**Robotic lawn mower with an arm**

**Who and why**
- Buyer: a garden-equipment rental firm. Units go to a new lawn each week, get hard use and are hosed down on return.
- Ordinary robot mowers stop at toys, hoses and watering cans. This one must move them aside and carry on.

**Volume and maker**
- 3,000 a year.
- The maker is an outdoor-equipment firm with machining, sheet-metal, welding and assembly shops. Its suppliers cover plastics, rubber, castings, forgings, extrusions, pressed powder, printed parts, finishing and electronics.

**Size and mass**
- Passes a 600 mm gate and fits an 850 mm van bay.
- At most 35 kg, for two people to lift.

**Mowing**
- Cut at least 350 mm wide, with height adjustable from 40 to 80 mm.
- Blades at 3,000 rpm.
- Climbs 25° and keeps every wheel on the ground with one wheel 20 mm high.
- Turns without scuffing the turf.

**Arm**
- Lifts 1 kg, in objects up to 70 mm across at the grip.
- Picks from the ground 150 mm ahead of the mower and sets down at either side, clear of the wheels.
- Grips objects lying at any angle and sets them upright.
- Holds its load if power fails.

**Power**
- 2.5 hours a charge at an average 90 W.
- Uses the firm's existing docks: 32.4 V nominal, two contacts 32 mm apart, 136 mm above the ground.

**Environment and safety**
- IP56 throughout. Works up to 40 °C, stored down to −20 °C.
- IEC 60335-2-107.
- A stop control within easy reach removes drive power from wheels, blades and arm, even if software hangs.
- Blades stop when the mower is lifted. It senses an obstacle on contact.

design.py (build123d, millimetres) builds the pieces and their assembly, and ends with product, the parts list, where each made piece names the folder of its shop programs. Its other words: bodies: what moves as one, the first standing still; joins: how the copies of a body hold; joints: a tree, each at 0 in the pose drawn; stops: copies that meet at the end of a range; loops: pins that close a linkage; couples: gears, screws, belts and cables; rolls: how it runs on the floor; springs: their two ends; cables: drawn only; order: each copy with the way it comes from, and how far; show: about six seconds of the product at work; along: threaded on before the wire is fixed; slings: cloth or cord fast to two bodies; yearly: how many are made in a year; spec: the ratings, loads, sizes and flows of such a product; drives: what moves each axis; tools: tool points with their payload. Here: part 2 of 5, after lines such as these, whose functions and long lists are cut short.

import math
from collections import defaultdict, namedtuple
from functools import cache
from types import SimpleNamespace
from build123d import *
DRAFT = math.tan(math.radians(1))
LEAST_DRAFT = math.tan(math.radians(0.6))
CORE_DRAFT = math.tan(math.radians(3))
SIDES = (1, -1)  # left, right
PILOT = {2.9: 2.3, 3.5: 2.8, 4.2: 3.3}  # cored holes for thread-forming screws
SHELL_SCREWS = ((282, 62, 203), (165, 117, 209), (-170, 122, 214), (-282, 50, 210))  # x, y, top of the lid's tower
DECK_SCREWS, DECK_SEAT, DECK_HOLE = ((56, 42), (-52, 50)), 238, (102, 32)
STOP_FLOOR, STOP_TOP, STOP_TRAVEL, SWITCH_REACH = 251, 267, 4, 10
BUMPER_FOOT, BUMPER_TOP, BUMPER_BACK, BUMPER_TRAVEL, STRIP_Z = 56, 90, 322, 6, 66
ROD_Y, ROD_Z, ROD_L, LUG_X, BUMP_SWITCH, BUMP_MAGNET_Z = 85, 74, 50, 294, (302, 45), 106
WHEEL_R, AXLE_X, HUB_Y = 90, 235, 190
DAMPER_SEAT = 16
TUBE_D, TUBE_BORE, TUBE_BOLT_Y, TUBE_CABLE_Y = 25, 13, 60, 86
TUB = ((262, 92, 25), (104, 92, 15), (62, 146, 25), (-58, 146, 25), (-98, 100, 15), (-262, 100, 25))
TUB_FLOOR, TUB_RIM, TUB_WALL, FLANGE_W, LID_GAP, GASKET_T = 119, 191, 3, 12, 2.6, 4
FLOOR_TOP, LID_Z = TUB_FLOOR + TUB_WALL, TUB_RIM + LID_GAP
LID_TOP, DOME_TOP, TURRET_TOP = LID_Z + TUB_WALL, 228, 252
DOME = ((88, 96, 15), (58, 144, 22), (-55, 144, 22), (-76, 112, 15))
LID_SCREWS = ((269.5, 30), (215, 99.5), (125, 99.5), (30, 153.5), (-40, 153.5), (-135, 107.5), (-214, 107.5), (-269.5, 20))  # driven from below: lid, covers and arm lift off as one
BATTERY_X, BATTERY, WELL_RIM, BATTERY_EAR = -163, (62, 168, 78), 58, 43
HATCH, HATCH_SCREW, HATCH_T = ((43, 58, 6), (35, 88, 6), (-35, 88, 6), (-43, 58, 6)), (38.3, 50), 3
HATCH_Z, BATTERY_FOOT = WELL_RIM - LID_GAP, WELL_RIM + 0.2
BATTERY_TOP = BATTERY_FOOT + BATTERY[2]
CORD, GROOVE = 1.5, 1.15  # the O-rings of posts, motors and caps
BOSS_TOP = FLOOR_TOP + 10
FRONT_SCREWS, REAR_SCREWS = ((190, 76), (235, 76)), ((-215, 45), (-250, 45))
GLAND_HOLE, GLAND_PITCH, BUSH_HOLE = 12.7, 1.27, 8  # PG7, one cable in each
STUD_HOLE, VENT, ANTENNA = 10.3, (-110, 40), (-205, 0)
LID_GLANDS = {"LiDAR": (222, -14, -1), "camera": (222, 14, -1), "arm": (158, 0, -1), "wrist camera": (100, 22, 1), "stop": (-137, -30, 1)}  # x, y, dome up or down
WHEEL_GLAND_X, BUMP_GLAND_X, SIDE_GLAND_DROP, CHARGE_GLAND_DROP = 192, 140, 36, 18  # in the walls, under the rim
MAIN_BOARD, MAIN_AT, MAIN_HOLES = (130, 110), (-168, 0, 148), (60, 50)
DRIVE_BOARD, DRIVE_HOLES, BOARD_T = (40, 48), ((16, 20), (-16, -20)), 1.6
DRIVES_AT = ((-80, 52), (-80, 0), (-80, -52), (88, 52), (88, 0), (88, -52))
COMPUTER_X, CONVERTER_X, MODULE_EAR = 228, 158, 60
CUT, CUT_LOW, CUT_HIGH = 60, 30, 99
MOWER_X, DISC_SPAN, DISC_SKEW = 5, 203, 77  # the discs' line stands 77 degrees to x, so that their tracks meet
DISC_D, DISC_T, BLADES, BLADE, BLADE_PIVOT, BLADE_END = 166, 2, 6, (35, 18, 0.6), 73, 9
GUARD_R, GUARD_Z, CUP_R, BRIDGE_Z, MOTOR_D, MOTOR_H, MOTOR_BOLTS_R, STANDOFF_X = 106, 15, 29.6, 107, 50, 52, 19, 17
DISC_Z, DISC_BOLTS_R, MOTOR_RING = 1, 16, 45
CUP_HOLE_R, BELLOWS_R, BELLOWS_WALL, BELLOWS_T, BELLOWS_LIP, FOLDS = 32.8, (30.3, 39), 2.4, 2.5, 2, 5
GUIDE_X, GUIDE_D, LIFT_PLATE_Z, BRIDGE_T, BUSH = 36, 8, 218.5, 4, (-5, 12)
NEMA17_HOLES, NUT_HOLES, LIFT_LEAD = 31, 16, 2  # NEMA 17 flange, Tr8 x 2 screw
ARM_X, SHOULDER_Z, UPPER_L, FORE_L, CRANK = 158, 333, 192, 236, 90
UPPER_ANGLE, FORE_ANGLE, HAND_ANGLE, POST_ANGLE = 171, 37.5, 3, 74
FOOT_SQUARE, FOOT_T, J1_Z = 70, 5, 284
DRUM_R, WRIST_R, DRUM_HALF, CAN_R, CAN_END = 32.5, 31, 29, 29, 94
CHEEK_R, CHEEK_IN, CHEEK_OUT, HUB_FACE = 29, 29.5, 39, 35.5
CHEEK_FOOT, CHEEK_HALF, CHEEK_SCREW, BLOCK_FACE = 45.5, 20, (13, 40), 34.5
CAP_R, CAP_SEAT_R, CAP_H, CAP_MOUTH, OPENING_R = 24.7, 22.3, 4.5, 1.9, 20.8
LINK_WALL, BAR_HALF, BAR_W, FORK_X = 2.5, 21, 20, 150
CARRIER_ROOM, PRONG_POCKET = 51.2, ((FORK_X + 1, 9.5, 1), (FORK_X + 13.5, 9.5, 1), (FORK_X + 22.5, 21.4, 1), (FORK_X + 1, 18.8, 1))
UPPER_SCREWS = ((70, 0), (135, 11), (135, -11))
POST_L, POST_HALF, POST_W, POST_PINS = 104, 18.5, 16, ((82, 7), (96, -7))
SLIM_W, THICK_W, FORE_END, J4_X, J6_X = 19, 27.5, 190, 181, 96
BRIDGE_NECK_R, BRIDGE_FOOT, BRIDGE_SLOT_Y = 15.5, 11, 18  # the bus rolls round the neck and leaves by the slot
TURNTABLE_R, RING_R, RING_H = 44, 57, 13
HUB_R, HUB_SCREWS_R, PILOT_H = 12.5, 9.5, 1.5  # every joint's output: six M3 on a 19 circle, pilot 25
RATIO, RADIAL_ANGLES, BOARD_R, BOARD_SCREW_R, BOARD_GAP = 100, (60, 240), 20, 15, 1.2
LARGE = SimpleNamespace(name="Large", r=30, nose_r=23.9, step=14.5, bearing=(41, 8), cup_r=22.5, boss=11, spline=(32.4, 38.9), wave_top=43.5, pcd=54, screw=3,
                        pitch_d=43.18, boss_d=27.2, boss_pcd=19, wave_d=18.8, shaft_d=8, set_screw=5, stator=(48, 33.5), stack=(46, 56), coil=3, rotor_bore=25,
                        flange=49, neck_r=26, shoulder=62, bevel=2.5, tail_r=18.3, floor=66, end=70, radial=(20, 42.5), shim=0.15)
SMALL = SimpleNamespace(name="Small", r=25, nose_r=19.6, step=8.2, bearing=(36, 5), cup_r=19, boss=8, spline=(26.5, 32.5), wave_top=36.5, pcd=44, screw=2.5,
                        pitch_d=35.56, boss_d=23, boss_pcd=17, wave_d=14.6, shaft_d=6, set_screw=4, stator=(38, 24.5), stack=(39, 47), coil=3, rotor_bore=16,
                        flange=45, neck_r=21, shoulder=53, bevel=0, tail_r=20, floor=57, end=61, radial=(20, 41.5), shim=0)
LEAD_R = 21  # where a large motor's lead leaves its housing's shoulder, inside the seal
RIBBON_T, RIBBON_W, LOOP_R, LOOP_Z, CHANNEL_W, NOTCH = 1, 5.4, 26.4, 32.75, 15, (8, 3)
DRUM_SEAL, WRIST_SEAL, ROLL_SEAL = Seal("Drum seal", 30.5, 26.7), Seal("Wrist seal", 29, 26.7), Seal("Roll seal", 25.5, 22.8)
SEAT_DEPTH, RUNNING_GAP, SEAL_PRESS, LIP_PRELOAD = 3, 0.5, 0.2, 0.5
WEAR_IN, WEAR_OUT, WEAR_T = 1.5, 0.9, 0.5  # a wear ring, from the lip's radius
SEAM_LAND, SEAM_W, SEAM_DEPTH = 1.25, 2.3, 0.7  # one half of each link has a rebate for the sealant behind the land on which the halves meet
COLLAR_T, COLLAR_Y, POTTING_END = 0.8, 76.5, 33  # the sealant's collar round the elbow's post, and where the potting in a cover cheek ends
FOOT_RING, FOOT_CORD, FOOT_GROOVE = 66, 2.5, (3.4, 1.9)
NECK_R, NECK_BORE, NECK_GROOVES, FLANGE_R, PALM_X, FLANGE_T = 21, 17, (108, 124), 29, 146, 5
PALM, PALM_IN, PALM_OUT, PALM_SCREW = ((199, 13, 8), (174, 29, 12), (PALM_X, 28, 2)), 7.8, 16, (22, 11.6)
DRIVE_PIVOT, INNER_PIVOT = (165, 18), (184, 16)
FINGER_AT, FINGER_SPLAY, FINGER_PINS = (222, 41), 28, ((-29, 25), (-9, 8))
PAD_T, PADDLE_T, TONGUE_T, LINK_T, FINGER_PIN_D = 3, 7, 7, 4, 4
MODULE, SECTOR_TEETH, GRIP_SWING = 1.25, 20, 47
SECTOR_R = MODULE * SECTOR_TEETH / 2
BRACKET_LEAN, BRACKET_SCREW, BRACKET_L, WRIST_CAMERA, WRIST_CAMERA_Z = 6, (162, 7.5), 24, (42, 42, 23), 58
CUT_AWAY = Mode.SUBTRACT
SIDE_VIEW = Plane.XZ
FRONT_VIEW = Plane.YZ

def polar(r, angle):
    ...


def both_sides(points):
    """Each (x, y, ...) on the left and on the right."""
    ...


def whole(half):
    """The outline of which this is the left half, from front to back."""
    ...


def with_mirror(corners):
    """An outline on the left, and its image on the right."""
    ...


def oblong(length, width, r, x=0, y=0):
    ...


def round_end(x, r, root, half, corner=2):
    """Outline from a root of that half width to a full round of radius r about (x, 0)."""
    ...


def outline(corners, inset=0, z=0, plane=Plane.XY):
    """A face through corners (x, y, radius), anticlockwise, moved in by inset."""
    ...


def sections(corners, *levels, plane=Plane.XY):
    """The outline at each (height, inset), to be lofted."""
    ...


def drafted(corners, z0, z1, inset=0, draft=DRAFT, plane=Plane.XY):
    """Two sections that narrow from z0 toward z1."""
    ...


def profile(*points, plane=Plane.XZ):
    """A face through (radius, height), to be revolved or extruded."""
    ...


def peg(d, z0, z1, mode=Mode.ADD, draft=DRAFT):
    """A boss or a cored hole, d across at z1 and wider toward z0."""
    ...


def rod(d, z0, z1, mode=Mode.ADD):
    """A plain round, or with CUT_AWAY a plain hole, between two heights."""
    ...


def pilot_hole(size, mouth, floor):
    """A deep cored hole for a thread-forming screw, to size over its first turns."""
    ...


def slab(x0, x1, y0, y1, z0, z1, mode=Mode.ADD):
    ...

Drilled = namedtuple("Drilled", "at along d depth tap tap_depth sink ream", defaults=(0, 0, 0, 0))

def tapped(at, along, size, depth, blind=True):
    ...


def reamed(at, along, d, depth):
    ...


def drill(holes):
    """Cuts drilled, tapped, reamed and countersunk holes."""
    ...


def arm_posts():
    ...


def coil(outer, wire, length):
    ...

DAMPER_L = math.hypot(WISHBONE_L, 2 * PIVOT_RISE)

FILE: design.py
# outside, wire, fitted length, free length, active coils
SPRINGS = {"Suspension spring": (16, 2, DAMPER_L - 2 * DAMPER_SEAT, 47.5, 8), "Bumper spring": (11, 1, BUMPER_BACK - LUG_X - 0.1, 38, 8), "Stop spring": (10.4, 0.7, STOP_TOP - 2.5 - STOP_FLOOR, 20, 4)}


def make_spring(name):
    return coil(*SPRINGS[name][:3])


# ---------------------------------------------------------------- tub and lid

MOWER = Pos(MOWER_X, 0, CUT) * Rot(0, 0, DISC_SKEW)  # the cutting deck's frame: x along the discs' line, z = 0 on the blades
DISCS = [(side * DISC_SPAN / 2, 0) for side in SIDES]
GUIDES = [(0, side * GUIDE_X) for side in SIDES]
BATTERY_SCREWS = [(BATTERY_X + side * BATTERY_EAR, 0) for side in SIDES]
MODULE_SCREWS = both_sides([(CONVERTER_X, MODULE_EAR), (COMPUTER_X, MODULE_EAR)])
DRIVE_SCREWS = [(x + u, y + v) for x, y in DRIVES_AT for u, v in DRIVE_HOLES]
MAIN_SCREWS = both_sides([(MAIN_AT[0] + side * MAIN_HOLES[0], MAIN_HOLES[1]) for side in SIDES])
HATCH_SCREWS = both_sides([(BATTERY_X + side * HATCH_SCREW[0], HATCH_SCREW[1]) for side in SIDES])
POST_D, SPIGOT_D = 16, 10
RING_SEAT_D = SPIGOT_D + 2.4 * CORD


def on_floor(spots):
    """Spots of the cutting deck in the mower's own plan."""
    return [tuple((MOWER * Pos(*spot)).position)[:2] for spot in spots]


def on_wall(x, y, angle, drop):
    """A frame on the tub's outer wall, that far under a point of its rim; z points outward at that angle."""
    return Pos(x, y, TUB_RIM) * Rot(0, 0, angle) * Rot(0, 90 + math.degrees(DRAFT), 0) * Pos(drop, 0)


WALL_GLANDS = {"charge": on_wall(TUB[0][0], 0, 0, CHARGE_GLAND_DROP),
               **{f"{name} {user}": on_wall(x, side * TUB[0][1], side * 90, SIDE_GLAND_DROP) for name, side in (("left", 1), ("right", -1)) for user, x in (("wheel", WHEEL_GLAND_X), ("bump", BUMP_GLAND_X))}}


def tub_holes():
    return [Drilled(tuple(wall.origin + wall.z_dir * 0.1), tuple(-wall.z_dir), GLAND_HOLE, TUB_WALL + 0.5) for wall in map(Plane, WALL_GLANDS.values())]


def tub_moulding():
    """The battery's well is open below, and is shut by the hatch."""
    well, (lug_x, lug_y) = oblong(BATTERY[0] + 3, BATTERY[1] + 3, 5, BATTERY_X), HATCH_SCREW
    lugs = lambda out, width, r: [oblong(12, width, r, BATTERY_X + a * (lug_x + out - 6), b * lug_y) for a in SIDES for b in SIDES]
    with BuildPart() as tub:
        loft(drafted(whole(TUB), TUB_RIM, TUB_FLOOR), ruled=True)
        loft(drafted(whole(TUB), TUB_RIM, TUB_RIM - TUB_WALL, -FLANGE_W), ruled=True)
        loft(drafted(well, FLOOR_TOP, WELL_RIM, -TUB_WALL), ruled=True)
        for lug in lugs(4.3, 11, 3):
            loft(drafted(lug, TUB_FLOOR, WELL_RIM, draft=LEAST_DRAFT), ruled=True)
        loft(drafted(whole(TUB), TUB_RIM, FLOOR_TOP, TUB_WALL), ruled=True, mode=CUT_AWAY)
        loft(drafted(well, FLOOR_TOP, WELL_RIM), ruled=True, mode=CUT_AWAY)
        for hollow in lugs(1.5, 5.6, 2):
            loft(drafted(hollow, FLOOR_TOP, WELL_RIM + 11, draft=LEAST_DRAFT), ruled=True, mode=CUT_AWAY)
        with Locations(*HATCH_SCREWS):  # the hatch stops on these
            peg(6.4, WELL_RIM, HATCH_Z)
            rod(PILOT[3.5], HATCH_Z, HATCH_Z + 11, CUT_AWAY)
        for x, width in ((-53, 100), (58, 100), (112, 150)):  # floor ribs
            loft(drafted(oblong(2, width, 0, x), FLOOR_TOP, FLOOR_TOP + 7), ruled=True)
        with Locations(*on_floor(GUIDES)):
            peg(GUIDE_D + 5, FLOOR_TOP, BOSS_TOP)
            peg(GUIDE_D + 0.1, BOSS_TOP, FLOOR_TOP, CUT_AWAY, LEAST_DRAFT)
            rod(4.5, TUB_FLOOR, FLOOR_TOP, CUT_AWAY)
        for spots, size, top in ((BATTERY_SCREWS, 4.2, BATTERY_TOP), (MODULE_SCREWS, 4.2, BOSS_TOP), (DRIVE_SCREWS, 2.9, BOSS_TOP), (MAIN_SCREWS, 3.5, MAIN_AT[2])):
            with Locations(*spots):
                peg(2 * size + 0.2, FLOOR_TOP, top, draft=LEAST_DRAFT)
                pilot_hole(size, top, max(FLOOR_TOP - 0.8, top - 14))
        with Locations(*MAIN_SCREWS):
            peg(3.6, TUB_FLOOR, MAIN_AT[2] - 16.5, CUT_AWAY)
        with Locations(*both_sides(FRONT_SCREWS + REAR_SCREWS)):  # blind from below, so that the tub stays tight
            peg(8.6, FLOOR_TOP, BOSS_TOP + 2)
            rod(PILOT[4.2], TUB_FLOOR, BOSS_TOP, CUT_AWAY)
        with Locations(*both_sides(LID_SCREWS)):  # the lid stops on these
            peg(7.2, TUB_RIM, LID_Z)
            rod(4, TUB_RIM - TUB_WALL, LID_Z, CUT_AWAY)
        for spots, d in ((arm_posts(), SPIGOT_D + 0.2), (both_sides([(-AXLE_X, TUBE_CABLE_Y)]), GLAND_HOLE), (on_floor(DISCS), 2 * CUP_HOLE_R)):
            with Locations(*spots):
                rod(d, TUB_FLOOR, FLOOR_TOP, CUT_AWAY)
        with Locations(*arm_posts()):
            rod(RING_SEAT_D, FLOOR_TOP - GROOVE, FLOOR_TOP, CUT_AWAY)
    return tub.part


def make_tub():
    with BuildPart() as tub:
        add(tub_moulding())
        drill(tub_holes())
    return tub.part


def make_battery_hatch():
    with BuildPart() as hatch:
        extrude(outline(whole(HATCH)), HATCH_T)
        with GridLocations(2 * HATCH_SCREW[0], 2 * HATCH_SCREW[1], 2, 2):
            rod(4, 0, HATCH_T, CUT_AWAY)
    return hatch.part


def hatch_gasket_outlines():
    """The outer band seals on the well's rim; the inner one presses the battery up against its bar."""
    return oblong(BATTERY[0] + 7, BATTERY[1] + 7, 7), oblong(BATTERY[0] - 12, BATTERY[1] - 12, 5)


def make_hatch_gasket():
    outer, inner = hatch_gasket_outlines()
    with BuildPart() as gasket:
        extrude(outline(outer), GASKET_T)
        extrude(outline(inner), GASKET_T, mode=CUT_AWAY)
    return gasket.part


def make_battery_bar():
    with BuildPart() as bar:
        extrude(outline(oblong(2 * BATTERY_EAR + 14, 16, 5)), DISC_T)
        with GridLocations(2 * BATTERY_EAR, 0, 2, 1):
            rod(4.8, 0, DISC_T, CUT_AWAY)
    return bar.part


def make_lid_gasket():
    with BuildPart() as gasket:
        extrude(outline(whole(TUB), -3), GASKET_T)
        extrude(outline(whole(TUB), 3), GASKET_T, mode=CUT_AWAY)
    return gasket.part


def make_lid():
    turret, wall = oblong(64, 64, 8, MOWER_X), TUB_WALL
    with BuildPart() as lid:
        loft(drafted(whole(TUB), LID_Z, LID_TOP, -FLANGE_W), ruled=True)
        loft(sections(whole(DOME), (LID_TOP, 0), (DOME_TOP - 15, 0.4), (DOME_TOP, 14)), ruled=True)
        loft(drafted(turret, DOME_TOP, TURRET_TOP), ruled=True)
        for x, y, z in both_sides(SHELL_SCREWS):  # towers for the covers
            loft(drafted(oblong(26, 26, 10, x - math.copysign(3, x) * (abs(x) > TUB[0][0]), y - math.copysign(3, y)), LID_Z, LID_TOP), ruled=True)
            with Locations((x, y)):
                peg(13.6, LID_TOP, z)
                peg(8.6, LID_Z, z - wall, CUT_AWAY)
                rod(4.8, z - wall, z, CUT_AWAY)
        loft(sections(whole(DOME), (LID_Z, wall - 0.1), (DOME_TOP - 16.2, wall + 0.4), (DOME_TOP - wall, 15.2)), ruled=True, mode=CUT_AWAY)
        loft(drafted(turret, DOME_TOP - wall, TURRET_TOP - wall, wall), ruled=True, mode=CUT_AWAY)
        with Locations(*both_sides(DECK_SCREWS)):
            peg(7.6, DOME_TOP, DECK_SEAT)
            rod(PILOT[3.5], DOME_TOP - 0.5, DECK_SEAT, CUT_AWAY)
        with Locations(*both_sides(LID_SCREWS)):
            peg(7.2, LID_TOP, LID_Z + 10.5)
            rod(PILOT[3.5], LID_Z, LID_Z + 8.5, CUT_AWAY)
        for spots, d in ((arm_posts(), SPIGOT_D + 0.2), ([spot[:2] for spot in LID_GLANDS.values()], GLAND_HOLE), ([VENT, ANTENNA], STUD_HOLE)):
            with Locations(*spots):
                rod(d, LID_Z, LID_TOP, CUT_AWAY)
        with Locations(*arm_posts()):
            rod(RING_SEAT_D, LID_Z, LID_Z + GROOVE, CUT_AWAY)
    return lid.part


def end_holes(z0, z1, size, depth):
    return [tapped((0, 0, z0), (0, 0, 1), size, depth), tapped((0, 0, z1), (0, 0, -1), size, depth)]


def arm_post_profile():
    half = [(SPIGOT_D / 2 - 0.5, 0), (SPIGOT_D / 2, 0.5), (SPIGOT_D / 2, TUB_WALL), (POST_D / 2, TUB_WALL)]
    return [*half, *((r, LID_TOP - TUB_FLOOR - z) for r, z in reversed(half))]


def make_arm_post():
    """Leads the arm's load past the mouldings into the front beam."""
    with BuildPart() as pillar:
        revolve(profile((0, 0), *arm_post_profile(), (0, LID_TOP - TUB_FLOOR)), Axis.Z)
        drill(end_holes(0, LID_TOP - TUB_FLOOR, 5, 11))
    return pillar.part


def board(corners, holes, d):
    with BuildPart() as bare:
        extrude(outline(corners), BOARD_T)
        with Locations(*holes):
            rod(d, 0, BOARD_T, CUT_AWAY)
    return bare.part


def make_main_board():
    return board(oblong(*MAIN_BOARD, 4), both_sides([(side * MAIN_HOLES[0], MAIN_HOLES[1]) for side in SIDES]), 4.3)


def make_drive_board():
    return board(oblong(*DRIVE_BOARD, 2), DRIVE_HOLES, 3.2)


# ---------------------------------------------------------------- cutting deck

def motor_bolts():
    return PolarLocations(MOTOR_BOLTS_R, 4, 45)


def make_deck_carrier():
    """Guard over both discs, with a cup for each motor."""
    under, skirt = GUARD_Z - 3, DISC_Z + 2
    with BuildPart() as carrier:
        with Locations(*DISCS):
            peg(2 * GUARD_R - 0.4, skirt, GUARD_Z)
        loft(drafted(oblong(DISC_SPAN, 120, 0), skirt, GUARD_Z), ruled=True)
        loft(drafted(oblong(DISC_SPAN, 115, 0), skirt, under), ruled=True, mode=CUT_AWAY)
        with Locations(*DISCS):
            peg(2 * GUARD_R - 5.4, skirt, under, CUT_AWAY)
            peg(2 * CUP_R - 1.9, GUARD_Z, BRIDGE_Z - 0.8 * BELLOWS_T, draft=LEAST_DRAFT)
            peg(MOTOR_D + 0.6, BRIDGE_Z, GUARD_Z, CUT_AWAY, LEAST_DRAFT)
            rod(24, under, GUARD_Z, CUT_AWAY)
            with motor_bolts():
                rod(4.5, under, GUARD_Z, CUT_AWAY)
        for x, y in DISCS:  # groove for the motor's O-ring
            add(Pos(x, y) * tube(MOTOR_RING + 2.7 * CORD, MOTOR_RING, GUARD_Z - GROOVE, GUARD_Z), mode=CUT_AWAY)
        with Locations(*(MOWER.inverse() * Pos(x, y, CUT) for x, y in both_sides(LID_SCREWS) if min(math.dist((x, y), disc) for disc in on_floor(DISCS)) < GUARD_R)):
            rod(9, under, GUARD_Z, CUT_AWAY)  # for the driver of the lid's screws
    return carrier.part


def bellows_profile():
    """Inside and outside from the foot up. Two lips grip the tub's floor, whose top is z = 0; the top is clamped on the cup's rim."""
    top, (narrow, wide), root, bite = CUT + BRIDGE_Z - FLOOR_TOP, BELLOWS_R, CUP_HOLE_R + 0.3, 0.25
    step, under = (top - BELLOWS_T - BELLOWS_LIP) / (2 * FOLDS), bite - TUB_WALL
    folds = [(wide if k % 2 else narrow, BELLOWS_LIP + k * step) for k in range(2 * FOLDS + 1)]
    foot = [(root - 0.6, under - BELLOWS_LIP), (root + 1.6, under - 0.8), (root + 1.6, under), (root, under), (root, -bite), (root + 2.4, -bite), (root + 2.4, BELLOWS_LIP)]
    inside = [(narrow, under - BELLOWS_LIP), *folds, (CUP_R - 3.6, top - BELLOWS_T)]
    return inside, [*foot, *((r + BELLOWS_WALL, z) for r, z in folds), (narrow + BELLOWS_WALL, top), (CUP_R - 3.6, top)]


def make_bellows():
    inside, outside = bellows_profile()
    with BuildPart() as bellows:
        revolve(profile(*outside, *reversed(inside)), Axis.Z)
    return bellows.part


def standoffs():
    return [(x + side * STANDOFF_X, 0) for x, _ in DISCS for side in SIDES]


def deck_bridge_holes():
    guides = [reamed((*spot, BUSH[1]), (0, 0, -1), GUIDE_D + 2, BUSH[1] - BUSH[0]) for spot in GUIDES]
    return guides + [tapped((side * NUT_HOLES / 2, 0, BRIDGE_T), (0, 0, -1), 3, BRIDGE_T, blind=False) for side in SIDES]


def deck_bridge_casting():
    with BuildPart() as bridge:
        loft(drafted(oblong(DISC_SPAN, 44, 0), 0, BRIDGE_T), ruled=True)
        loft(drafted(oblong(13, 2 * GUIDE_X, 0), 0, BRIDGE_T), ruled=True)
        for side in SIDES:
            loft(drafted(oblong(DISC_SPAN - 20, 3, 1, 0, side * 18), BRIDGE_T, BRIDGE_T + 4), ruled=True)
        with Locations(*DISCS):
            peg(2 * CUP_R + 7, 0, BRIDGE_T)
        loft(drafted(oblong(DISC_SPAN + 2 * CUP_R + 6, 100, 0), 0, 2 * BRIDGE_T), ruled=True, mode=Mode.INTERSECT)
        for x, y in GUIDES:
            loft([outline(oblong(d, d, d / 2 - 0.5, x, y), z=z) for d, z in ((GUIDE_D + 8, BUSH[0]), (GUIDE_D + 8.4, 0), (GUIDE_D + 7.8, BUSH[1]))], ruled=True)
        with Locations(*GUIDES):
            peg(GUIDE_D + 0.8, BUSH[1], BUSH[0], CUT_AWAY)
        for spots, d in ((standoffs(), 4.5), (DISCS, BUSH_HOLE), ([(0, 0)], 10.5)):
            with Locations(*spots):
                peg(d, BRIDGE_T, 0, CUT_AWAY)
    return bridge.part


def make_deck_bridge():
    with BuildPart() as bridge:
        add(deck_bridge_casting())
        drill(deck_bridge_holes())
    return bridge.part


GUIDE_L = LIFT_PLATE_Z - FLOOR_TOP


def guide_post_profile():
    r = GUIDE_D / 2
    return [(r - 0.4, 0), (r, 0.4), (r, GUIDE_L - 0.4), (r - 0.4, GUIDE_L)]


def make_guide_post():
    with BuildPart() as guide:
        revolve(profile((0, 0), *guide_post_profile(), (0, GUIDE_L)), Axis.Z)
        drill(end_holes(0, GUIDE_L, 4, 9))
    return guide.part


def stepper_screws():
    return GridLocations(NEMA17_HOLES, NEMA17_HOLES, 2, 2)


def make_lift_plate():
    with BuildPart() as plate:
        extrude(outline(oblong(48, 2 * GUIDE_X + 16, 6)), DISC_T)
        rod(22.4, 0, DISC_T, CUT_AWAY)
        with stepper_screws():
            rod(3.4, 0, DISC_T, CUT_AWAY)
        with Locations(*GUIDES):
            rod(4.5, 0, DISC_T, CUT_AWAY)
    return plate.part


def make_cutting_disc():
    with BuildPart() as disc:
        rod(DISC_D, 0, DISC_T)
        with Locations((0, 0), *PolarLocations(DISC_BOLTS_R, 3)):
            rod(4.5, 0, DISC_T, CUT_AWAY)
        with PolarLocations(48, BLADES, 180 / BLADES):
            rod(26, 0, DISC_T, CUT_AWAY)
        with PolarLocations(BLADE_PIVOT, BLADES):
            rod(4.2, 0, DISC_T, CUT_AWAY)
    return disc.part


HUB_H, KEY = GUARD_Z - 1 - DISC_Z - DISC_T, (2, 5)  # the key's width and its reach from the axis


def disc_hub_profile():
    return [(DISC_BOLTS_R + 4, 0), (DISC_BOLTS_R + 4, 5), (10, 5), (10, HUB_H - 0.5), (9.5, HUB_H)]


def disc_hub_holes():
    return [tapped((*polar(DISC_BOLTS_R, 120 * k), 0), (0, 0, 1), 4, 5, blind=False) for k in range(3)]


def make_disc_hub():
    with BuildPart() as hub:
        revolve(profile((4.01, 0), *disc_hub_profile(), (4.01, HUB_H)), Axis.Z)
        slab(0, KEY[1], -KEY[0] / 2 - 0.01, KEY[0] / 2 + 0.01, 0, HUB_H, CUT_AWAY)
        drill(disc_hub_holes())
    return hub.part


BLADE_HOLE, BLADE_BEVEL = 5.8, 20


def make_blade():
    """Both long edges cut; the pivot is the origin."""
    length, width, t = BLADE
    land = width / 2 - t / math.tan(math.radians(BLADE_BEVEL))
    with BuildPart() as blade:
        extrude(profile((-width / 2, 0), (width / 2, 0), (land, t), (-land, t), plane=FRONT_VIEW.offset(-BLADE_END)), length)
        rod(BLADE_HOLE, 0, t, CUT_AWAY)
    return blade.part

# ---------------------------------------------------------------- arm links: x along the link, z across it; side 1 is the right half

def radial_screws(place, size, r):
    """Where the four countersunk screws of a cartridge stand on a housing of radius r; z points outward."""
    return [place * Pos(*polar(r - 0.2, angle), z) * Rot(0, 0, angle) * Rot(0, 90, 0) for z in size.radial for angle in RADIAL_ANGLES]


def radial_holes(place, size, r, side=0):
    spots = [Plane(spot) for spot in radial_screws(place, size, r + 0.2)]  # their heads lie open on the drums
    return [Drilled(tuple(s.origin), tuple(-s.z_dir), 3.4, r - size.r + 0.5, sink=7.1) for s in spots if s.origin.Z * side >= 0]


def across(angle):
    """A cartridge in a drum, its cable flat toward that angle."""
    return Pos(0, 0, -HUB_FACE) * Rot(0, 0, angle + 180)


def along(x, y):
    """A cartridge that lies along its link with the hub forward, its side screws across the link."""
    return Pos(x, y) * Rot(0, -90, 0) * Rot(0, 0, -RADIAL_ANGLES[0])


J1_SEAT = Pos(0, 0, J1_Z) * Rot(180, 0, 0)
J2_SEAT, J3_SEAT, J4_SEAT, J5_SEAT, J6_SEAT = across(0), across(POST_ANGLE), along(J4_X, CRANK), across(30), along(J6_X, 0)


def drum(r):
    revolve(profile((0, 0), (r, 0), (r - 0.4, DRUM_HALF - 1), (r - 1.1, DRUM_HALF), (0, DRUM_HALF)), Axis.Z)


def drum_core(size):
    """The bore as cast, with stock for the boring head."""
    peg(2 * size.r - 1.6, 0, DRUM_HALF, CUT_AWAY)


def seal_seat(seal, end):
    """In the end of a bore along z."""
    rod(2 * seal.seat_r, end - SEAT_DEPTH, end + 1, CUT_AWAY)


def half_bore(r, back, front, y=0, lean=0):
    """The upper half of a bore along x, whose floor may lean for the die."""
    return Solid.revolve(profile((back - lean, y), (back, y + r), (front, y + r), (front, y), plane=Plane.XY), 180, Axis((0, y, 0), (1, 0, 0)))


def roll_seat(end, y=0):
    return half_bore(ROLL_SEAL.seat_r, end - SEAT_DEPTH, end + 5, y, 2)


def wear_recess(seal, face):
    """Takes a wear ring flush into a face that looks down."""
    add(tube(2 * (seal.lip_r + WEAR_OUT + 0.1), 2 * (seal.lip_r - WEAR_IN - 0.1), face, face + WEAR_T), mode=CUT_AWAY)


def seam_plan(inset, drum_r, outlines, front):
    with BuildSketch() as plan:
        add([outline(corners, inset) for corners in outlines])
        if drum_r:
            Circle(drum_r - inset)
        with Locations((front - inset, 0)):
            Rectangle(500, 500, align=(Align.MAX, Align.CENTER), mode=Mode.INTERSECT)
    return plan.sketch


def seam(drum_r, outlines, front, width=SEAM_W):
    """The way of the sealant round a parting face, which is made of a drum and these outlines and ends at x = front."""
    return seam_plan(SEAM_LAND, drum_r, outlines, front) - seam_plan(SEAM_LAND + width, drum_r, outlines, front)


def ribbon_way(length):
    """The bus lies flat along x, about the origin."""
    Box(length, RIBBON_W + 0.2, RIBBON_T + 0.2, mode=CUT_AWAY)


def channel(back):
    """In a cover cheek, from the loop's room to x = -back."""
    return drafted(oblong(back - 20, CHANNEL_W, 0, -back / 2 - 10), CHEEK_IN, HUB_FACE)


def cheek_face(output):
    """Round a cheek's axis: the wear ring's and the cap's seat, and the hub's flange or the room for the bus's loop and the driver board."""
    wear_recess(DRUM_SEAL, CHEEK_IN)
    rod(2 * CAP_SEAT_R, CHEEK_OUT - 1, CHEEK_OUT + 2)
    if output:
        rod(2 * OPENING_R - 1, CHEEK_OUT, CHEEK_OUT + 2, CUT_AWAY)
        rod(2 * HUB_R + 4, HUB_FACE - PILOT_H, HUB_FACE + 1)
        rod(2 * HUB_R - 1, HUB_FACE - PILOT_H, HUB_FACE, CUT_AWAY)
        with PolarLocations(HUB_SCREWS_R, 6):
            peg(3.3, HUB_FACE, CHEEK_OUT, CUT_AWAY)
    else:
        peg(2 * LOOP_R, CHEEK_IN, HUB_FACE, CUT_AWAY)
        peg(2 * OPENING_R, HUB_FACE - 1, CHEEK_OUT + 2, CUT_AWAY)


def link_half(part, side):
    return part if side > 0 else mirror(part, Plane.XY)  # a seam runs down each link, so that its halves leave the die


UPPER_BAR, FORK_ROOT = oblong(FORK_X - 14, 2 * BAR_HALF, 0, FORK_X / 2 + 3), (114, 21.5)


def upper_link_rebate():
    return Solid.extrude(seam(DRUM_R, [UPPER_BAR, round_end(UPPER_L, CHEEK_R, *FORK_ROOT)], FORK_X).face(), (0, 0, SEAM_DEPTH))


def end_wall_notch(back, front):
    """The bus leaves the link by it, and runs up the end wall into the right prong."""
    return drafted(oblong(front - back, NOTCH[0], 0, (back + front) / 2), 0, NOTCH[1])


def upper_link_casting(side):
    wall, bar = LINK_WALL, UPPER_BAR
    fork = lambda root, half, inset, z: outline(round_end(UPPER_L, CHEEK_R, root, half), inset, z)
    with BuildPart() as link:
        drum(DRUM_R)
        loft(sections(bar, (0, 0), (BAR_W - 8, 0.2), (BAR_W, 8)), ruled=True)
        loft([fork(*FORK_ROOT, 0, 0), fork(116, 21.5, 0.3, 14), fork(140, 23, 0.6, CHEEK_OUT - 3), fork(140, 23, 3.6, CHEEK_OUT)], ruled=True)
        with BuildPart(mode=CUT_AWAY):
            loft(sections(bar, (0, wall), (BAR_W - 9, wall + 0.2), (BAR_W - wall, 9)), ruled=True)
            loft([fork(115, 21.5, wall + 0.2, 0), fork(117, 21.5, wall + 0.5, 13), fork(140, 23, wall + 0.9, HUB_FACE)], ruled=True)
            with Locations(*UPPER_SCREWS):  # bosses
                peg(7.4 if side > 0 else 11.5, CHEEK_OUT, 0, CUT_AWAY)
            slab(FORK_X - 1, UPPER_L + CHEEK_R, -CHEEK_R, CHEEK_R, 0, HUB_FACE, CUT_AWAY)
        loft(drafted(oblong(4, 46, 0, FORK_X - 1.3), HUB_FACE + 0.5, 0), ruled=True)  # end wall of the fork
        loft(drafted(oblong(120, 120, 0, FORK_X + 60), 0, CHEEK_IN), ruled=True, mode=CUT_AWAY)
        if side < 0:  # this prong alone carries the forearm: two rails and two ribs tie the ring round its hub to the end wall
            with Locations((UPPER_L, 0)):
                peg(CARRIER_ROOM, CHEEK_IN, HUB_FACE, CUT_AWAY, CORE_DRAFT)
            loft(drafted(oblong(12.5, 10, 1, FORK_X + 7.25), CHEEK_IN, HUB_FACE, draft=CORE_DRAFT), ruled=True, mode=CUT_AWAY)
            add(upper_link_rebate(), mode=CUT_AWAY)
        else:
            loft(end_wall_notch(FORK_X - 5, FORK_X + 2), ruled=True, mode=CUT_AWAY)
            loft([Pos(UPPER_L, 0) * section for section in channel(UPPER_L - FORK_X - DRAFT * CHEEK_IN)], ruled=True, mode=CUT_AWAY)
        for pocket in with_mirror(PRONG_POCKET):
            loft(drafted(pocket, CHEEK_IN, HUB_FACE, draft=CORE_DRAFT), ruled=True, mode=CUT_AWAY)
        drum_core(LARGE)
        seal_seat(DRUM_SEAL, DRUM_HALF)
        with Locations((UPPER_L, 0)):
            cheek_face(side < 0)
        if side < 0:
            with Locations(*UPPER_SCREWS):
                peg(7.5, CHEEK_OUT, 3, CUT_AWAY)
                rod(4.5, 0, 3, CUT_AWAY)
    return link_half(link.part, side)


def upper_link_holes(side):
    return radial_holes(J2_SEAT, LARGE, DRUM_R, side) + [tapped((x, y, 0), (0, 0, 1), 4, 10) for x, y in UPPER_SCREWS if side > 0]


def make_upper_link(side):
    with BuildPart() as link:
        add(upper_link_casting(side))
        rod(2 * LARGE.r, -DRUM_HALF, DRUM_HALF, CUT_AWAY)
        if side < 0:
            with Locations((UPPER_L, 0)):
                rod(2 * HUB_R + 0.02, -HUB_FACE, PILOT_H - HUB_FACE, CUT_AWAY)
        drill(upper_link_holes(side))
    return link.part


def make_upper_link_sealant():
    """It lies in the left half's rebate, and fills the right half's notch round the bus."""
    with BuildPart() as sealant:
        add(link_half(upper_link_rebate(), -1))
        rod(2 * LARGE.r, -SEAM_DEPTH, 0, CUT_AWAY)
        loft(end_wall_notch(FORK_X - LINK_WALL, FORK_X), ruled=True)
        with Locations((FORK_X, 0, NOTCH[1] / 2)):
            ribbon_way(10)
    return sealant.part

POST_PLANE = Plane.XY.rotated((0, 0, POST_ANGLE))


def post_pins():
    return [tuple(POST_PLANE.from_local_coords((u, v, 0)))[:2] for u, v in POST_PINS]


def post(inset=0, beyond=0, width=POST_W):
    return sections(oblong(POST_L + beyond, 2 * POST_HALF, 0, (POST_L + beyond) / 2), (0, inset), (POST_W - 5 - inset / 2, inset + 0.2), (width, 5 + inset / 2), plane=POST_PLANE)


def elbow_rebate():
    """Round the drum and up the post, where it runs out under the forearm's collar."""
    bar = [(*tuple(POST_PLANE.from_local_coords((u, v, 0)))[:2], r) for u, v, r in oblong(POST_L, 2 * POST_HALF, 0, POST_L / 2)]
    with BuildPart() as rebate:
        extrude(seam(DRUM_R, [bar], POST_L), SEAM_DEPTH)
        slab(-POST_L, POST_L, COLLAR_Y - 2, 2 * POST_L, 0, SEAM_DEPTH, CUT_AWAY)
        with BuildPart():
            loft(post(), ruled=True)
            loft(post(LINK_WALL, 20), ruled=True, mode=CUT_AWAY)
            slab(-POST_L, POST_L, COLLAR_Y - 4, COLLAR_Y - 2, 0, SEAM_DEPTH, Mode.INTERSECT)
    return rebate.part


def elbow_casting(side):
    with BuildPart() as elbow:
        drum(DRUM_R)
        loft(post(), ruled=True)
        loft([outline(oblong(reach - 20, width, 2, reach / 2 + 10), z=z, plane=POST_PLANE) for reach, width, z in ((46, 16, POST_W - 1), (33, 12, POST_W + 5))], ruled=True)
        loft(post(LINK_WALL, 20, POST_W - LINK_WALL), ruled=True, mode=CUT_AWAY)
        loft([outline(oblong(reach - 20, width, 2, reach / 2 + 10), z=z, plane=POST_PLANE) for reach, width, z in ((42, 10, POST_W - 4), (30.5, 8, POST_W + 2.5))], ruled=True, mode=CUT_AWAY)  # cable way
        drum_core(LARGE)
        seal_seat(DRUM_SEAL, DRUM_HALF)
        if side < 0:
            add(elbow_rebate(), mode=CUT_AWAY)
        with Locations(*post_pins()):
            rod(7.8 if side > 0 else 7.2, 0, POST_W, CUT_AWAY)
    return link_half(elbow.part, side)


def make_elbow(side):
    with BuildPart() as elbow:
        add(elbow_casting(side))
        rod(2 * LARGE.r, -DRUM_HALF, DRUM_HALF, CUT_AWAY)
        drill(radial_holes(J3_SEAT, LARGE, DRUM_R, side))
    return elbow.part


def make_elbow_sealant():
    with BuildPart() as sealant:
        add(link_half(elbow_rebate(), -1))
        rod(2 * LARGE.r, -SEAM_DEPTH, 0, CUT_AWAY)
    return sealant.part


FORE_SLIM = ((-1.5, CRANK - 20, 3), (130, CRANK - 19, 0), (130, CRANK + 23, 0), (10, CRANK + 20, 9))
FORE_THICK = ((96, CRANK - 18, 0), (112, CRANK - THICK_W, 0), (280, CRANK - THICK_W, 0), (280, CRANK + THICK_W, 0), (112, CRANK + THICK_W, 0), (96, CRANK + 21, 0))


def forearm_holes(side):
    pins = [tapped((x, y, -POST_W + 0.3), (0, 0, 1), 3, 8) if side > 0 else Drilled((x, y, -SLIM_W), (0, 0, 1), 3.4, 4, sink=6.8) for x, y in post_pins()]
    return pins + radial_holes(J4_SEAT, SMALL, THICK_W, side)


def slim_skin():
    return sections(FORE_SLIM, (0, 0), (SLIM_W - 6, 0.2), (SLIM_W, 6))


def collar_room():
    """For the sealant round the elbow's post, where that enters the forearm."""
    with BuildPart() as room:
        loft(post(-COLLAR_T, 0, POST_W + COLLAR_T), ruled=True)
        loft(drafted(oblong(200, 20, 0, 0, COLLAR_Y - 10), 0, SLIM_W), ruled=True, mode=Mode.INTERSECT)
    return room.part


def forearm_rebate():
    """From the collar along both walls to the seal."""
    with BuildPart() as rebate:
        extrude(seam(0, [FORE_SLIM, FORE_THICK], FORE_END), SEAM_DEPTH)
        loft(post(), ruled=True, mode=CUT_AWAY)
    return rebate.part


def forearm_mouth():
    return roll_seat(FORE_END, CRANK) + half_bore(SMALL.r - 0.2, FORE_END - 8, FORE_END, CRANK)


def forearm_casting(side):
    wall = THICK_W - SMALL.r
    with BuildPart() as forearm:
        loft(slim_skin(), ruled=True)
        loft(sections(FORE_THICK, (0, 0), (THICK_W - 10, 0.3), (THICK_W, 10)), ruled=True)
        loft(sections(FORE_SLIM, (0, wall), (SLIM_W - 7, wall + 0.2), (POST_W, 6.6)), ruled=True, mode=CUT_AWAY)
        with BuildPart(mode=CUT_AWAY):
            loft(sections(FORE_THICK, (0, wall - 0.05), (THICK_W - 11, wall + 0.3), (SMALL.r, 11)), ruled=True)
            loft(drafted(oblong(120, 120, 0, FORE_END + 55, CRANK), THICK_W, 0), ruled=True, mode=CUT_AWAY)  # leaves a wall round the seal
        add(forearm_mouth(), mode=CUT_AWAY)
        loft(post(-0.2), ruled=True, mode=CUT_AWAY)
        add(collar_room(), mode=CUT_AWAY)
        loft(drafted(oblong(120, 120, 0, FORE_END + 59.5, CRANK), THICK_W + 1, -1), ruled=True, mode=CUT_AWAY)
        if side > 0:
            add(forearm_rebate(), mode=CUT_AWAY)
            with Locations(*post_pins()):  # pins through the elbow's post
                peg(7, POST_W + 1, 0.3 - POST_W, draft=LEAST_DRAFT)
    return link_half(forearm.part, side)


def make_forearm(side):
    with BuildPart() as forearm:
        add(forearm_casting(side))
        drill(forearm_holes(side))
    return forearm.part


def make_forearm_sealant():
    """A collar round the elbow's post, and the two beads in the right half's rebates."""
    with BuildPart() as sealant:
        add(collar_room())
        loft(slim_skin(), ruled=True, mode=Mode.INTERSECT)
        loft(post(), ruled=True, mode=CUT_AWAY)
        mirror(about=Plane.XY)
        add(forearm_rebate())
        add([half_bore(SMALL.r, J4_X - SMALL.end, FORE_END, CRANK), roll_seat(FORE_END, CRANK)], mode=CUT_AWAY)
    return sealant.part


WRIST_CAN = ((0, 25), (27, 26), (34, CAN_R), (CAN_END - 1.8, CAN_R), (CAN_END + 0.2, CAN_R - 2))
WRIST_RIDGE = ((34, -20, 0), (44, -35, 3), (CAN_END - 1, -35, 3), (CAN_END - 1, -20, 0))
WRIST_BORE = ((0, 0), (0, 21.5), (29, 22), (36, SMALL.r), (CAN_END + 1, SMALL.r), (CAN_END + 1, 0))
GRIP_CABLE_Y = -30.2


def grip_cable_notch(back=CAN_END - 8, front=CAN_END + 4):
    return drafted(oblong(front - back, 4, 0, (back + front) / 2, GRIP_CABLE_Y), 0, 2)


def wrist_rebate():
    """Round drum, can and ridge, from one side of the seal to the other."""
    can = [(x, -y, 0) for x, y in WRIST_CAN] + [(x, y, 0) for x, y in reversed(WRIST_CAN)]
    with BuildPart() as rebate:
        extrude(seam(WRIST_R, [can, WRIST_RIDGE], CAN_END - 0.8, WRIST_R - SMALL.r - 2 * SEAM_LAND), SEAM_DEPTH)
    return rebate.part


def wrist_holes(side):
    return radial_holes(J5_SEAT, SMALL, WRIST_R, side) + radial_holes(J6_SEAT, SMALL, CAN_R, side)


def wrist_casting(side):
    with BuildPart() as wrist:
        revolve(profile((0, 0), *WRIST_CAN, (CAN_END + 0.2, 0), plane=Plane.XY), Axis.X, 180)
        drum(WRIST_R)
        loft(sections(WRIST_RIDGE, (0, 0), (10, 0.2), (13, 2.5)), ruled=True)
        revolve(profile(*WRIST_BORE, plane=Plane.XY), Axis.X, 180, mode=CUT_AWAY)
        loft(drafted(oblong(44, 16, 2, 68, -24.5), 0, 10), ruled=True, mode=CUT_AWAY)
        loft(grip_cable_notch(), ruled=True, mode=CUT_AWAY)  # way for the gripper's cable
        loft(drafted(oblong(40, 100, 0, CAN_END + 19.4), CAN_R + 1, -1), ruled=True, mode=CUT_AWAY)
        drum_core(SMALL)
        seal_seat(WRIST_SEAL, DRUM_HALF)
        add(roll_seat(CAN_END), mode=CUT_AWAY)
        if side < 0:
            add(wrist_rebate(), mode=CUT_AWAY)
    return link_half(wrist.part, side)


def make_wrist(side):
    with BuildPart() as wrist:
        add(wrist_casting(side))
        rod(2 * SMALL.r, -DRUM_HALF, DRUM_HALF, CUT_AWAY)
        drill(wrist_holes(side))
    return wrist.part


def make_wrist_sealant():
    """It lies in the left half's rebate, and fills both halves' notch round the gripper's cable."""
    with BuildPart() as sealant:
        loft(grip_cable_notch(CAN_END - 4, CAN_END - 1), ruled=True)
        mirror(about=Plane.XY)
        add(link_half(wrist_rebate(), -1))
        revolve(profile(*WRIST_BORE, plane=Plane.XY), Axis.X, mode=CUT_AWAY)
        add(link_half(roll_seat(CAN_END), -1), mode=CUT_AWAY)
        with Locations(Pos(0, GRIP_CABLE_Y) * Rot(0, 90, 0)):
            rod(3, J6_X - SMALL.flange, CAN_END, CUT_AWAY)
    return sealant.part


def cheek_casting(output):
    """One side of the shoulder's or the wrist's fork; its foot lies toward -x."""
    shape, (y, x) = round_end(0, CHEEK_R, -CHEEK_FOOT, CHEEK_HALF), CHEEK_SCREW
    with BuildPart() as cheek:
        loft(sections(shape, (CHEEK_IN, 0), (CHEEK_OUT - 2, 0.15), (CHEEK_OUT, 2)), ruled=True)
        if output:  # it alone carries the link, so it keeps its full depth from the foot to the ring round the hub
            peg(CARRIER_ROOM, CHEEK_IN, HUB_FACE, CUT_AWAY, CORE_DRAFT)
            loft(drafted(oblong(13, 14, 2, 3.5 - x), CHEEK_IN, HUB_FACE, draft=CORE_DRAFT), ruled=True, mode=CUT_AWAY)
        else:
            loft(channel(CHEEK_FOOT + 5), ruled=True, mode=CUT_AWAY)
            for pocket in with_mirror(((-35.5, 10, 1), (-28, 10, 1), (-19.5, 22.5, 1), (-35.5, 19, 1))):
                loft(drafted(pocket, CHEEK_IN, HUB_FACE, draft=CORE_DRAFT), ruled=True, mode=CUT_AWAY)
        cheek_face(output)
        with Locations(*both_sides([(-x, y)])):
            peg(4.4, CHEEK_OUT, CHEEK_IN, CUT_AWAY)
            peg(4.4, CHEEK_OUT, CHEEK_OUT - 2.3, CUT_AWAY, 1)
    return cheek.part


def make_drive_cheek():
    with BuildPart() as cheek:
        add(cheek_casting(True))
        rod(2 * HUB_R + 0.02, HUB_FACE - PILOT_H, HUB_FACE, CUT_AWAY)
    return cheek.part


def make_cover_cheek():
    return cheek_casting(False)


def make_cheek_potting():
    """Shuts the channel round the bus, behind the wear ring."""
    with BuildPart() as potting:
        loft(channel(POTTING_END), ruled=True)
        peg(2 * LOOP_R, CHEEK_IN, HUB_FACE, CUT_AWAY)
        rod(2 * CHEEK_FOOT, CHEEK_IN, CHEEK_IN + WEAR_T, CUT_AWAY)
        with Locations((-POTTING_END, 0, LOOP_Z)):
            ribbon_way(20)
    return potting.part


def make_lip_seal(seal):
    """z = 0 lies on its seat's floor. It is drawn free: the rim is pressed in, and the wear ring bends the lip back. The lip points at the weather, whose push shuts it."""
    rim, lip, back, tip = seal.seat_r + SEAL_PRESS, seal.lip_r, SEAT_DEPTH - 0.1, SEAT_DEPTH + RUNNING_GAP + LIP_PRELOAD
    with BuildPart() as ring:
        revolve(profile((lip - 0.6, 0), (rim - 0.5, 0), (rim, 0.8), (rim, back), (lip + 1.2, back), (lip + 1.2, 1.3), (lip - 0.6, 1.3), (lip - 1, 1.7),
                        (lip + 0.45, tip - 0.6), (lip - 0.3, tip), (lip - 2.1, 1.9), (lip - 2.1, 1.5)), Axis.Z)
    return ring.part


def make_wear_ring(seal):
    return tube(2 * (seal.lip_r + WEAR_OUT), 2 * (seal.lip_r - WEAR_IN), 0, WEAR_T)


def make_joint_cap():
    """Pushes on over an O-ring on the cheek's collar, so that the joint's board and screws can be reached."""
    bore, collar = CAP_SEAT_R + GROOVE, CAP_SEAT_R + 0.15
    with BuildPart() as cap:
        revolve(profile((bore + 0.2, 0), (CAP_R, 0), (CAP_R - 0.1, CAP_H - 1.2), (CAP_R - 1.6, CAP_H), (17, CAP_H), (16.5, CAP_H - 0.4), (16, CAP_H), (0, CAP_H),
                        (0, CAP_H - 1.5), (collar - 0.5, CAP_H - 1.5), (collar, CAP_H - 2), (collar, CAP_MOUTH), (bore, CAP_MOUTH), (bore, 0.4)), Axis.Z)
    return cap.part


def fork_holes(height):
    return [tapped((a * CHEEK_SCREW[0], b * CHEEK_IN, height - CHEEK_SCREW[1]), (0, -b, 0), 4, 8) for a in SIDES for b in SIDES]


def fork_block(height, cover, foot=0):
    """The block between two cheeks whose axis lies that far above the hub's face, which is z = 0; cover is the cover cheek's side."""
    top, floor = height - BLOCK_FACE, foot + CHEEK_OUT - HUB_FACE
    loft(drafted(oblong(2 * CHEEK_HALF, 2 * CHEEK_IN + 1.2, 1.5), foot, top), ruled=True)
    for length, width in ((2 * CHEEK_HALF - 6, 28), (14, 2 * CHEEK_IN - 6)):
        loft(drafted(oblong(length, width, 3), top, floor), ruled=True, mode=CUT_AWAY)
    loft(drafted(oblong(2 * CHEEK_HALF - 5, 2 * CHEEK_IN - 5, 3), top, top - 1.5), ruled=True, mode=CUT_AWAY)
    loft(drafted(oblong(NOTCH[0], 10, 0, 0, cover * CHEEK_IN), top, floor, draft=CORE_DRAFT), ruled=True, mode=CUT_AWAY)  # lets rain out, and the wrist's bus
    rod(2 * HUB_R + 4, -PILOT_H, 1)
    rod(2 * HUB_R - 1, -PILOT_H, 0, CUT_AWAY)
    with PolarLocations(HUB_SCREWS_R, 6):
        peg(3.3, 0, CHEEK_OUT - HUB_FACE, CUT_AWAY)


def fork_faces(height):
    """The pilot, the two faces for the cheeks and their holes."""
    rod(2 * HUB_R + 0.02, -PILOT_H, 0, CUT_AWAY)
    for side in SIDES:
        slab(-CHEEK_HALF - 1, CHEEK_HALF + 1, side * CHEEK_IN, side * (CHEEK_IN + 2), height - CHEEK_FOOT, height, CUT_AWAY)
    drill(fork_holes(height))


def turntable_casting():
    top = SHOULDER_Z - J1_Z - CHEEK_FOOT
    with BuildPart() as table:
        revolve(profile((0, 0), (TURNTABLE_R - 2.7, 0), (TURNTABLE_R - 2.5, -8), (TURNTABLE_R, -8), (TURNTABLE_R - 0.2, top - 1), (TURNTABLE_R - 1.2, top), (0, top)), Axis.Z)
        fork_block(SHOULDER_Z - J1_Z, -1)
        wear_recess(DRUM_SEAL, 0)
        for corners in with_mirror(((9.5, 17, 1), (17, 17, 1), (17, 20.4, 1), (9.5, 25, 1))):  # they end under the wear ring, short of its rim
            for turn in (0, 180):
                loft(drafted(corners, 0, 5.2, plane=Plane.XY.rotated((0, 0, turn))), ruled=True, mode=CUT_AWAY)
        extrude(outline(oblong(12, 5, 2, 0, -33), z=-1), 5, mode=CUT_AWAY)  # cable way
    return table.part


def make_turntable():
    with BuildPart() as table:
        add(turntable_casting())
        fork_faces(SHOULDER_Z - J1_Z)
    return table.part


BRIDGE_FACE, BRIDGE_FLOOR = FORE_END + RUNNING_GAP - J4_X, BRIDGE_FOOT + CHEEK_OUT - HUB_FACE


def bridge_slot():
    return drafted(oblong(*NOTCH, 1, 0, BRIDGE_SLOT_Y), BRIDGE_FLOOR, BRIDGE_FOOT, draft=CORE_DRAFT)


def wrist_bridge_casting():
    with BuildPart() as bridge:
        peg(2 * THICK_W - 1, BRIDGE_FOOT, BRIDGE_FOOT + 3)
        peg(2 * (ROLL_SEAL.lip_r + WEAR_OUT + 1.4), BRIDGE_FOOT, BRIDGE_FACE)
        peg(2 * (ROLL_SEAL.lip_r - WEAR_IN - 1.1), BRIDGE_FACE, BRIDGE_FOOT, CUT_AWAY)
        wear_recess(ROLL_SEAL, BRIDGE_FACE)
        peg(2 * BRIDGE_NECK_R, BRIDGE_FOOT, 0)
        fork_block(FORE_L - J4_X, 1, BRIDGE_FOOT)
        peg(2 * (BRIDGE_NECK_R - LINK_WALL), BRIDGE_FOOT + 4, CHEEK_OUT - HUB_FACE, CUT_AWAY)
        loft(bridge_slot(), ruled=True, mode=CUT_AWAY)
    return bridge.part


def make_wrist_bridge():
    with BuildPart() as bridge:
        add(wrist_bridge_casting())
        fork_faces(FORE_L - J4_X)
    return bridge.part


def make_bridge_potting():
    with BuildPart() as potting:
        loft(bridge_slot(), ruled=True)
        with Locations(Pos(0, BRIDGE_SLOT_Y, BRIDGE_FLOOR) * Rot(0, 0, 90) * Rot(0, 90, 0)):
            ribbon_way(20)
    return potting.part


BASE_TOP, OUTLET_ANGLE, OUTLET_Z, BASE_WALL_R = J1_Z - RUNNING_GAP, 225, LID_TOP + 14, DRUM_R + 0.5


def arm_base_casting():
    """Stands on the four posts and holds the first joint."""
    seat, foot = J1_Z - LARGE.shoulder, LID_TOP + FOOT_T
    with BuildPart() as base:
        loft(drafted(oblong(FOOT_SQUARE + 16, FOOT_SQUARE + 16, 8), LID_TOP, foot), ruled=True)
        peg(2 * DRUM_R, foot, BASE_TOP, draft=LEAST_DRAFT)
        peg(FOOT_RING + 11, foot, foot + FOOT_GROOVE[1])
        for angle in (0, 90):
            loft([outline(oblong(long, thick, 1), z=z, plane=Plane.XY.rotated((0, 0, angle))) for long, thick, z in ((FOOT_SQUARE + 14, 4, foot), (2 * DRUM_R, 3, foot + 26))], ruled=True)
        peg(2 * LARGE.r - 1.7, BASE_TOP, seat, CUT_AWAY, LEAST_DRAFT)
        peg(2 * LARGE.r - 1, LID_TOP, seat - 3, CUT_AWAY)
        rod(2 * BOARD_R + 3, seat - 3, seat, CUT_AWAY)
        extrude(outline(oblong(6, 6, 1.5, LEAD_R), z=seat - 3), 3, mode=CUT_AWAY)  # for the motor's lead
        seal_seat(DRUM_SEAL, BASE_TOP)
        add(tube(FOOT_RING + 2 * FOOT_GROOVE[0] + 0.4, FOOT_RING + 0.4, LID_TOP, LID_TOP + FOOT_GROOVE[1]), mode=CUT_AWAY)
        with Locations(*((x - ARM_X, y) for x, y in arm_posts())):
            peg(5.5, LID_TOP, foot, CUT_AWAY)
    return base.part


def arm_base_holes():
    return [*radial_holes(J1_SEAT, LARGE, BASE_WALL_R), Drilled((*polar(BASE_WALL_R + 0.4, OUTLET_ANGLE), OUTLET_Z), (*polar(-1, OUTLET_ANGLE), 0), BUSH_HOLE, 6)]


def make_arm_base():
    with BuildPart() as base:
        add(arm_base_casting())
        rod(2 * LARGE.r, J1_Z - LARGE.shoulder, BASE_TOP, CUT_AWAY)
        drill(arm_base_holes())
    return base.part


def make_outlet_potting():
    """Fills the base's outlet round the bus; x points outward from the first axis."""
    with BuildPart() as potting:
        with Locations(Rot(0, 90, 0)):
            rod(BUSH_HOLE, LARGE.r - 1, BASE_WALL_R)
        ribbon_way(4 * LARGE.r)
    return potting.part


def trim_ring_profile():
    """Inside and outside from the deck up."""
    inside = [(RING_R - 2.5, 0), (RING_R - 2.5, 2), (TURNTABLE_R + 2.2, RING_H - 2), (TURNTABLE_R + 0.6, RING_H - 2), (TURNTABLE_R + 0.6, RING_H)]
    return inside, [(RING_R, 0), (RING_R, 3), (TURNTABLE_R + 3, RING_H)]


def make_trim_ring():
    inside, outside = trim_ring_profile()
    with BuildPart() as ring:
        revolve(profile(*outside, *reversed(inside)), Axis.Z)
    return ring.part


# ---------------------------------------------------------------- gripper: x along the hand, z toward the camera

def neck_profile():
    """The outside, the bore from the front and the pilot from the back."""
    outside = [(HUB_R + 2, J6_X - PILOT_H), (HUB_R + 2, J6_X), (NECK_R - 0.5, J6_X), (NECK_R, J6_X + 0.5)]
    for x in NECK_GROOVES:
        outside += [(NECK_R, x), (NECK_R - 0.8, x), (NECK_R - 0.8, x + 2), (NECK_R, x + 2)]
    outside += [(NECK_R, PALM_X - FLANGE_T), (FLANGE_R - 1, PALM_X - FLANGE_T), (FLANGE_R, PALM_X - FLANGE_T + 1), (FLANGE_R, PALM_X - 0.5), (FLANGE_R - 0.5, PALM_X)]
    front = [(NECK_BORE + 2, PALM_X), (NECK_BORE + 2, PALM_X - 3), (NECK_BORE, PALM_X - 3), (NECK_BORE, J6_X + 3.5), (0, J6_X + 3.5)]
    return outside, front, [(HUB_R + 0.01, J6_X - PILOT_H), (HUB_R + 0.01, J6_X), (0, J6_X)]


def neck_holes():
    holes = [Drilled((*polar(HUB_SCREWS_R, 60 * k), J6_X), (0, 0, 1), 3.4, 4) for k in range(6)]
    holes += [Drilled((a * PALM_SCREW[1], b * PALM_SCREW[0], PALM_X), (0, 0, -1), 3.4, FLANGE_T + 0.5) for a in SIDES for b in SIDES]
    return holes + [Drilled((NECK_R, 0, 117), (-1, 0, 0), 4.5, 5)]


def make_gripper_neck():
    outside, front, pilot = neck_profile()
    with BuildPart() as neck:
        revolve(profile(*outside, *front, *reversed(pilot)), Axis.Z)
        drill(neck_holes())
    return neck.part


def neck_ring_profile():
    """Outside and inside from the face on which the tool roll's lip runs."""
    face, end, bore, nose = CAN_END + RUNNING_GAP, J6_X + 2.5, NECK_R + 0.05, SMALL.nose_r + 0.3
    return [(SMALL.r, face), (SMALL.r, end - 1), (SMALL.r - 1, end)], [(nose, face), (nose, J6_X), (bore, J6_X), (bore, end - 0.5), (bore + 0.5, end)]


def make_neck_ring():
    outside, inside = neck_ring_profile()
    with BuildPart() as ring:
        revolve(profile(*outside, *reversed(inside)), Axis.Z)
    return ring.part


def palm_holes():
    holes = [reamed((x, y, PALM_OUT), (0, 0, -1), FINGER_PIN_D + 0.03, PALM_OUT - PALM_IN) for x, y in both_sides((DRIVE_PIVOT, INNER_PIVOT))]
    holes += [tapped((x, y, PALM_OUT), (0, 0, -1), 3, PALM_OUT - PALM_IN, blind=False) for x, y in both_sides([BRACKET_SCREW])]
    return holes + [tapped((PALM_X, side * PALM_SCREW[0], PALM_SCREW[1]), (1, 0, 0), 3, 6) for side in SIDES]


def palm_casting():
    with BuildPart() as palm:
        loft(sections(whole(PALM), (PALM_IN, 0), (PALM_OUT - 2.5, 0.1), (PALM_OUT, 2.6)), ruled=True)
        for side in SIDES:
            loft(drafted(oblong(4.5, 18, 1, PALM_X + 2.25, side * 18), PALM_IN, 0), ruled=True)
        loft(drafted(oblong(5, 11, 1.5, 195.5), PALM_IN, 0), ruled=True)
        loft(drafted(whole(((190, 7, 3), (171, 9, 3))), PALM_OUT, PALM_OUT - 3), ruled=True, mode=CUT_AWAY)
    return palm.part


def make_palm():
    with BuildPart() as palm:
        add(palm_casting())
        drill(palm_holes())
    return palm.part


def finger_pins():
    """The left finger's two pins in the hand's frame, as it stands open."""
    return [tuple(Vector(*FINGER_AT) + Vector(*pin).rotate(Axis.Z, FINGER_SPLAY))[:2] for pin in FINGER_PINS]


def finger_holes():
    return [reamed((u, TONGUE_T / 2, v), (0, -1, 0), FINGER_PIN_D + 0.03, TONGUE_T) for u, v in FINGER_PINS]


FINGER_HEEL = ((-15, PAD_T, 0), (FINGER_PINS[0][0] - 6, FINGER_PINS[0][1] - 3, 0))


def finger_casting(blade):
    """z points away from the pad's face, which is z = 0."""
    (u, v), back, (tip, middle, root) = FINGER_PINS[0], PAD_T + PADDLE_T, blade
    waist = middle[1] - 3.4
    with BuildPart() as finger:
        loft(drafted(oblong(100, TONGUE_T, 0), PAD_T, v + 8, draft=LEAST_DRAFT), ruled=True)
        extrude(outline([(4, PAD_T, 0), (4, back - 1, 0), (-8, 15, 6), (u - 2, v + 7, 5), *FINGER_HEEL[::-1]], plane=SIDE_VIEW), 10, both=True, mode=Mode.INTERSECT)
        loft(sections(whole(blade), (PAD_T, 0), (back - 2, 0.1), (back, 2)), ruled=True)
        for half in (([size - 3 for size in tip], (middle[0] + 3, waist, 1)), ((middle[0] + 0.5, waist, 1), (root[0] + 2.5, root[1] - 2.4, 3))):  # cored out behind the pad
            loft(drafted(whole(half), PAD_T, back - 3.5), ruled=True, mode=CUT_AWAY)
    return finger.part


def make_finger(blade):
    with BuildPart() as finger:
        add(finger_casting(blade))
        drill(finger_holes())
    return finger.part


def make_finger_pad(blade):
    with BuildPart() as pad:
        extrude(outline(whole(blade), 0.5), PAD_T)
    return pad.part


def tooth(angle, backlash=0.1):
    """One involute tooth of the drive link's sector, about its pivot."""
    base, root, tip = SECTOR_R * math.cos(math.radians(20)), SECTOR_R - 1.25 * MODULE, SECTOR_R + MODULE
    involute = lambda r: math.tan(math.acos(base / r)) - math.acos(base / r)
    half = lambda r: math.degrees((math.pi * MODULE - 2 * backlash) / (4 * SECTOR_R) + involute(SECTOR_R) - involute(max(r, base)))
    flanks = [[Vector(*polar(r, angle + side * half(r))) for r in (root - 1, base, SECTOR_R, tip)] for side in SIDES]
    edges = [edge for a, b, c, d in flanks for edge in (Edge.make_line(a, b), Edge.make_three_point_arc(b, c, d))]
    return Face(Wire([*edges, Edge.make_line(flanks[0][0], flanks[1][0]), Edge.make_line(flanks[0][3], flanks[1][3])]))


def link_reach(pivot, k):
    return tuple(a - b for a, b in zip(finger_pins()[k], pivot))
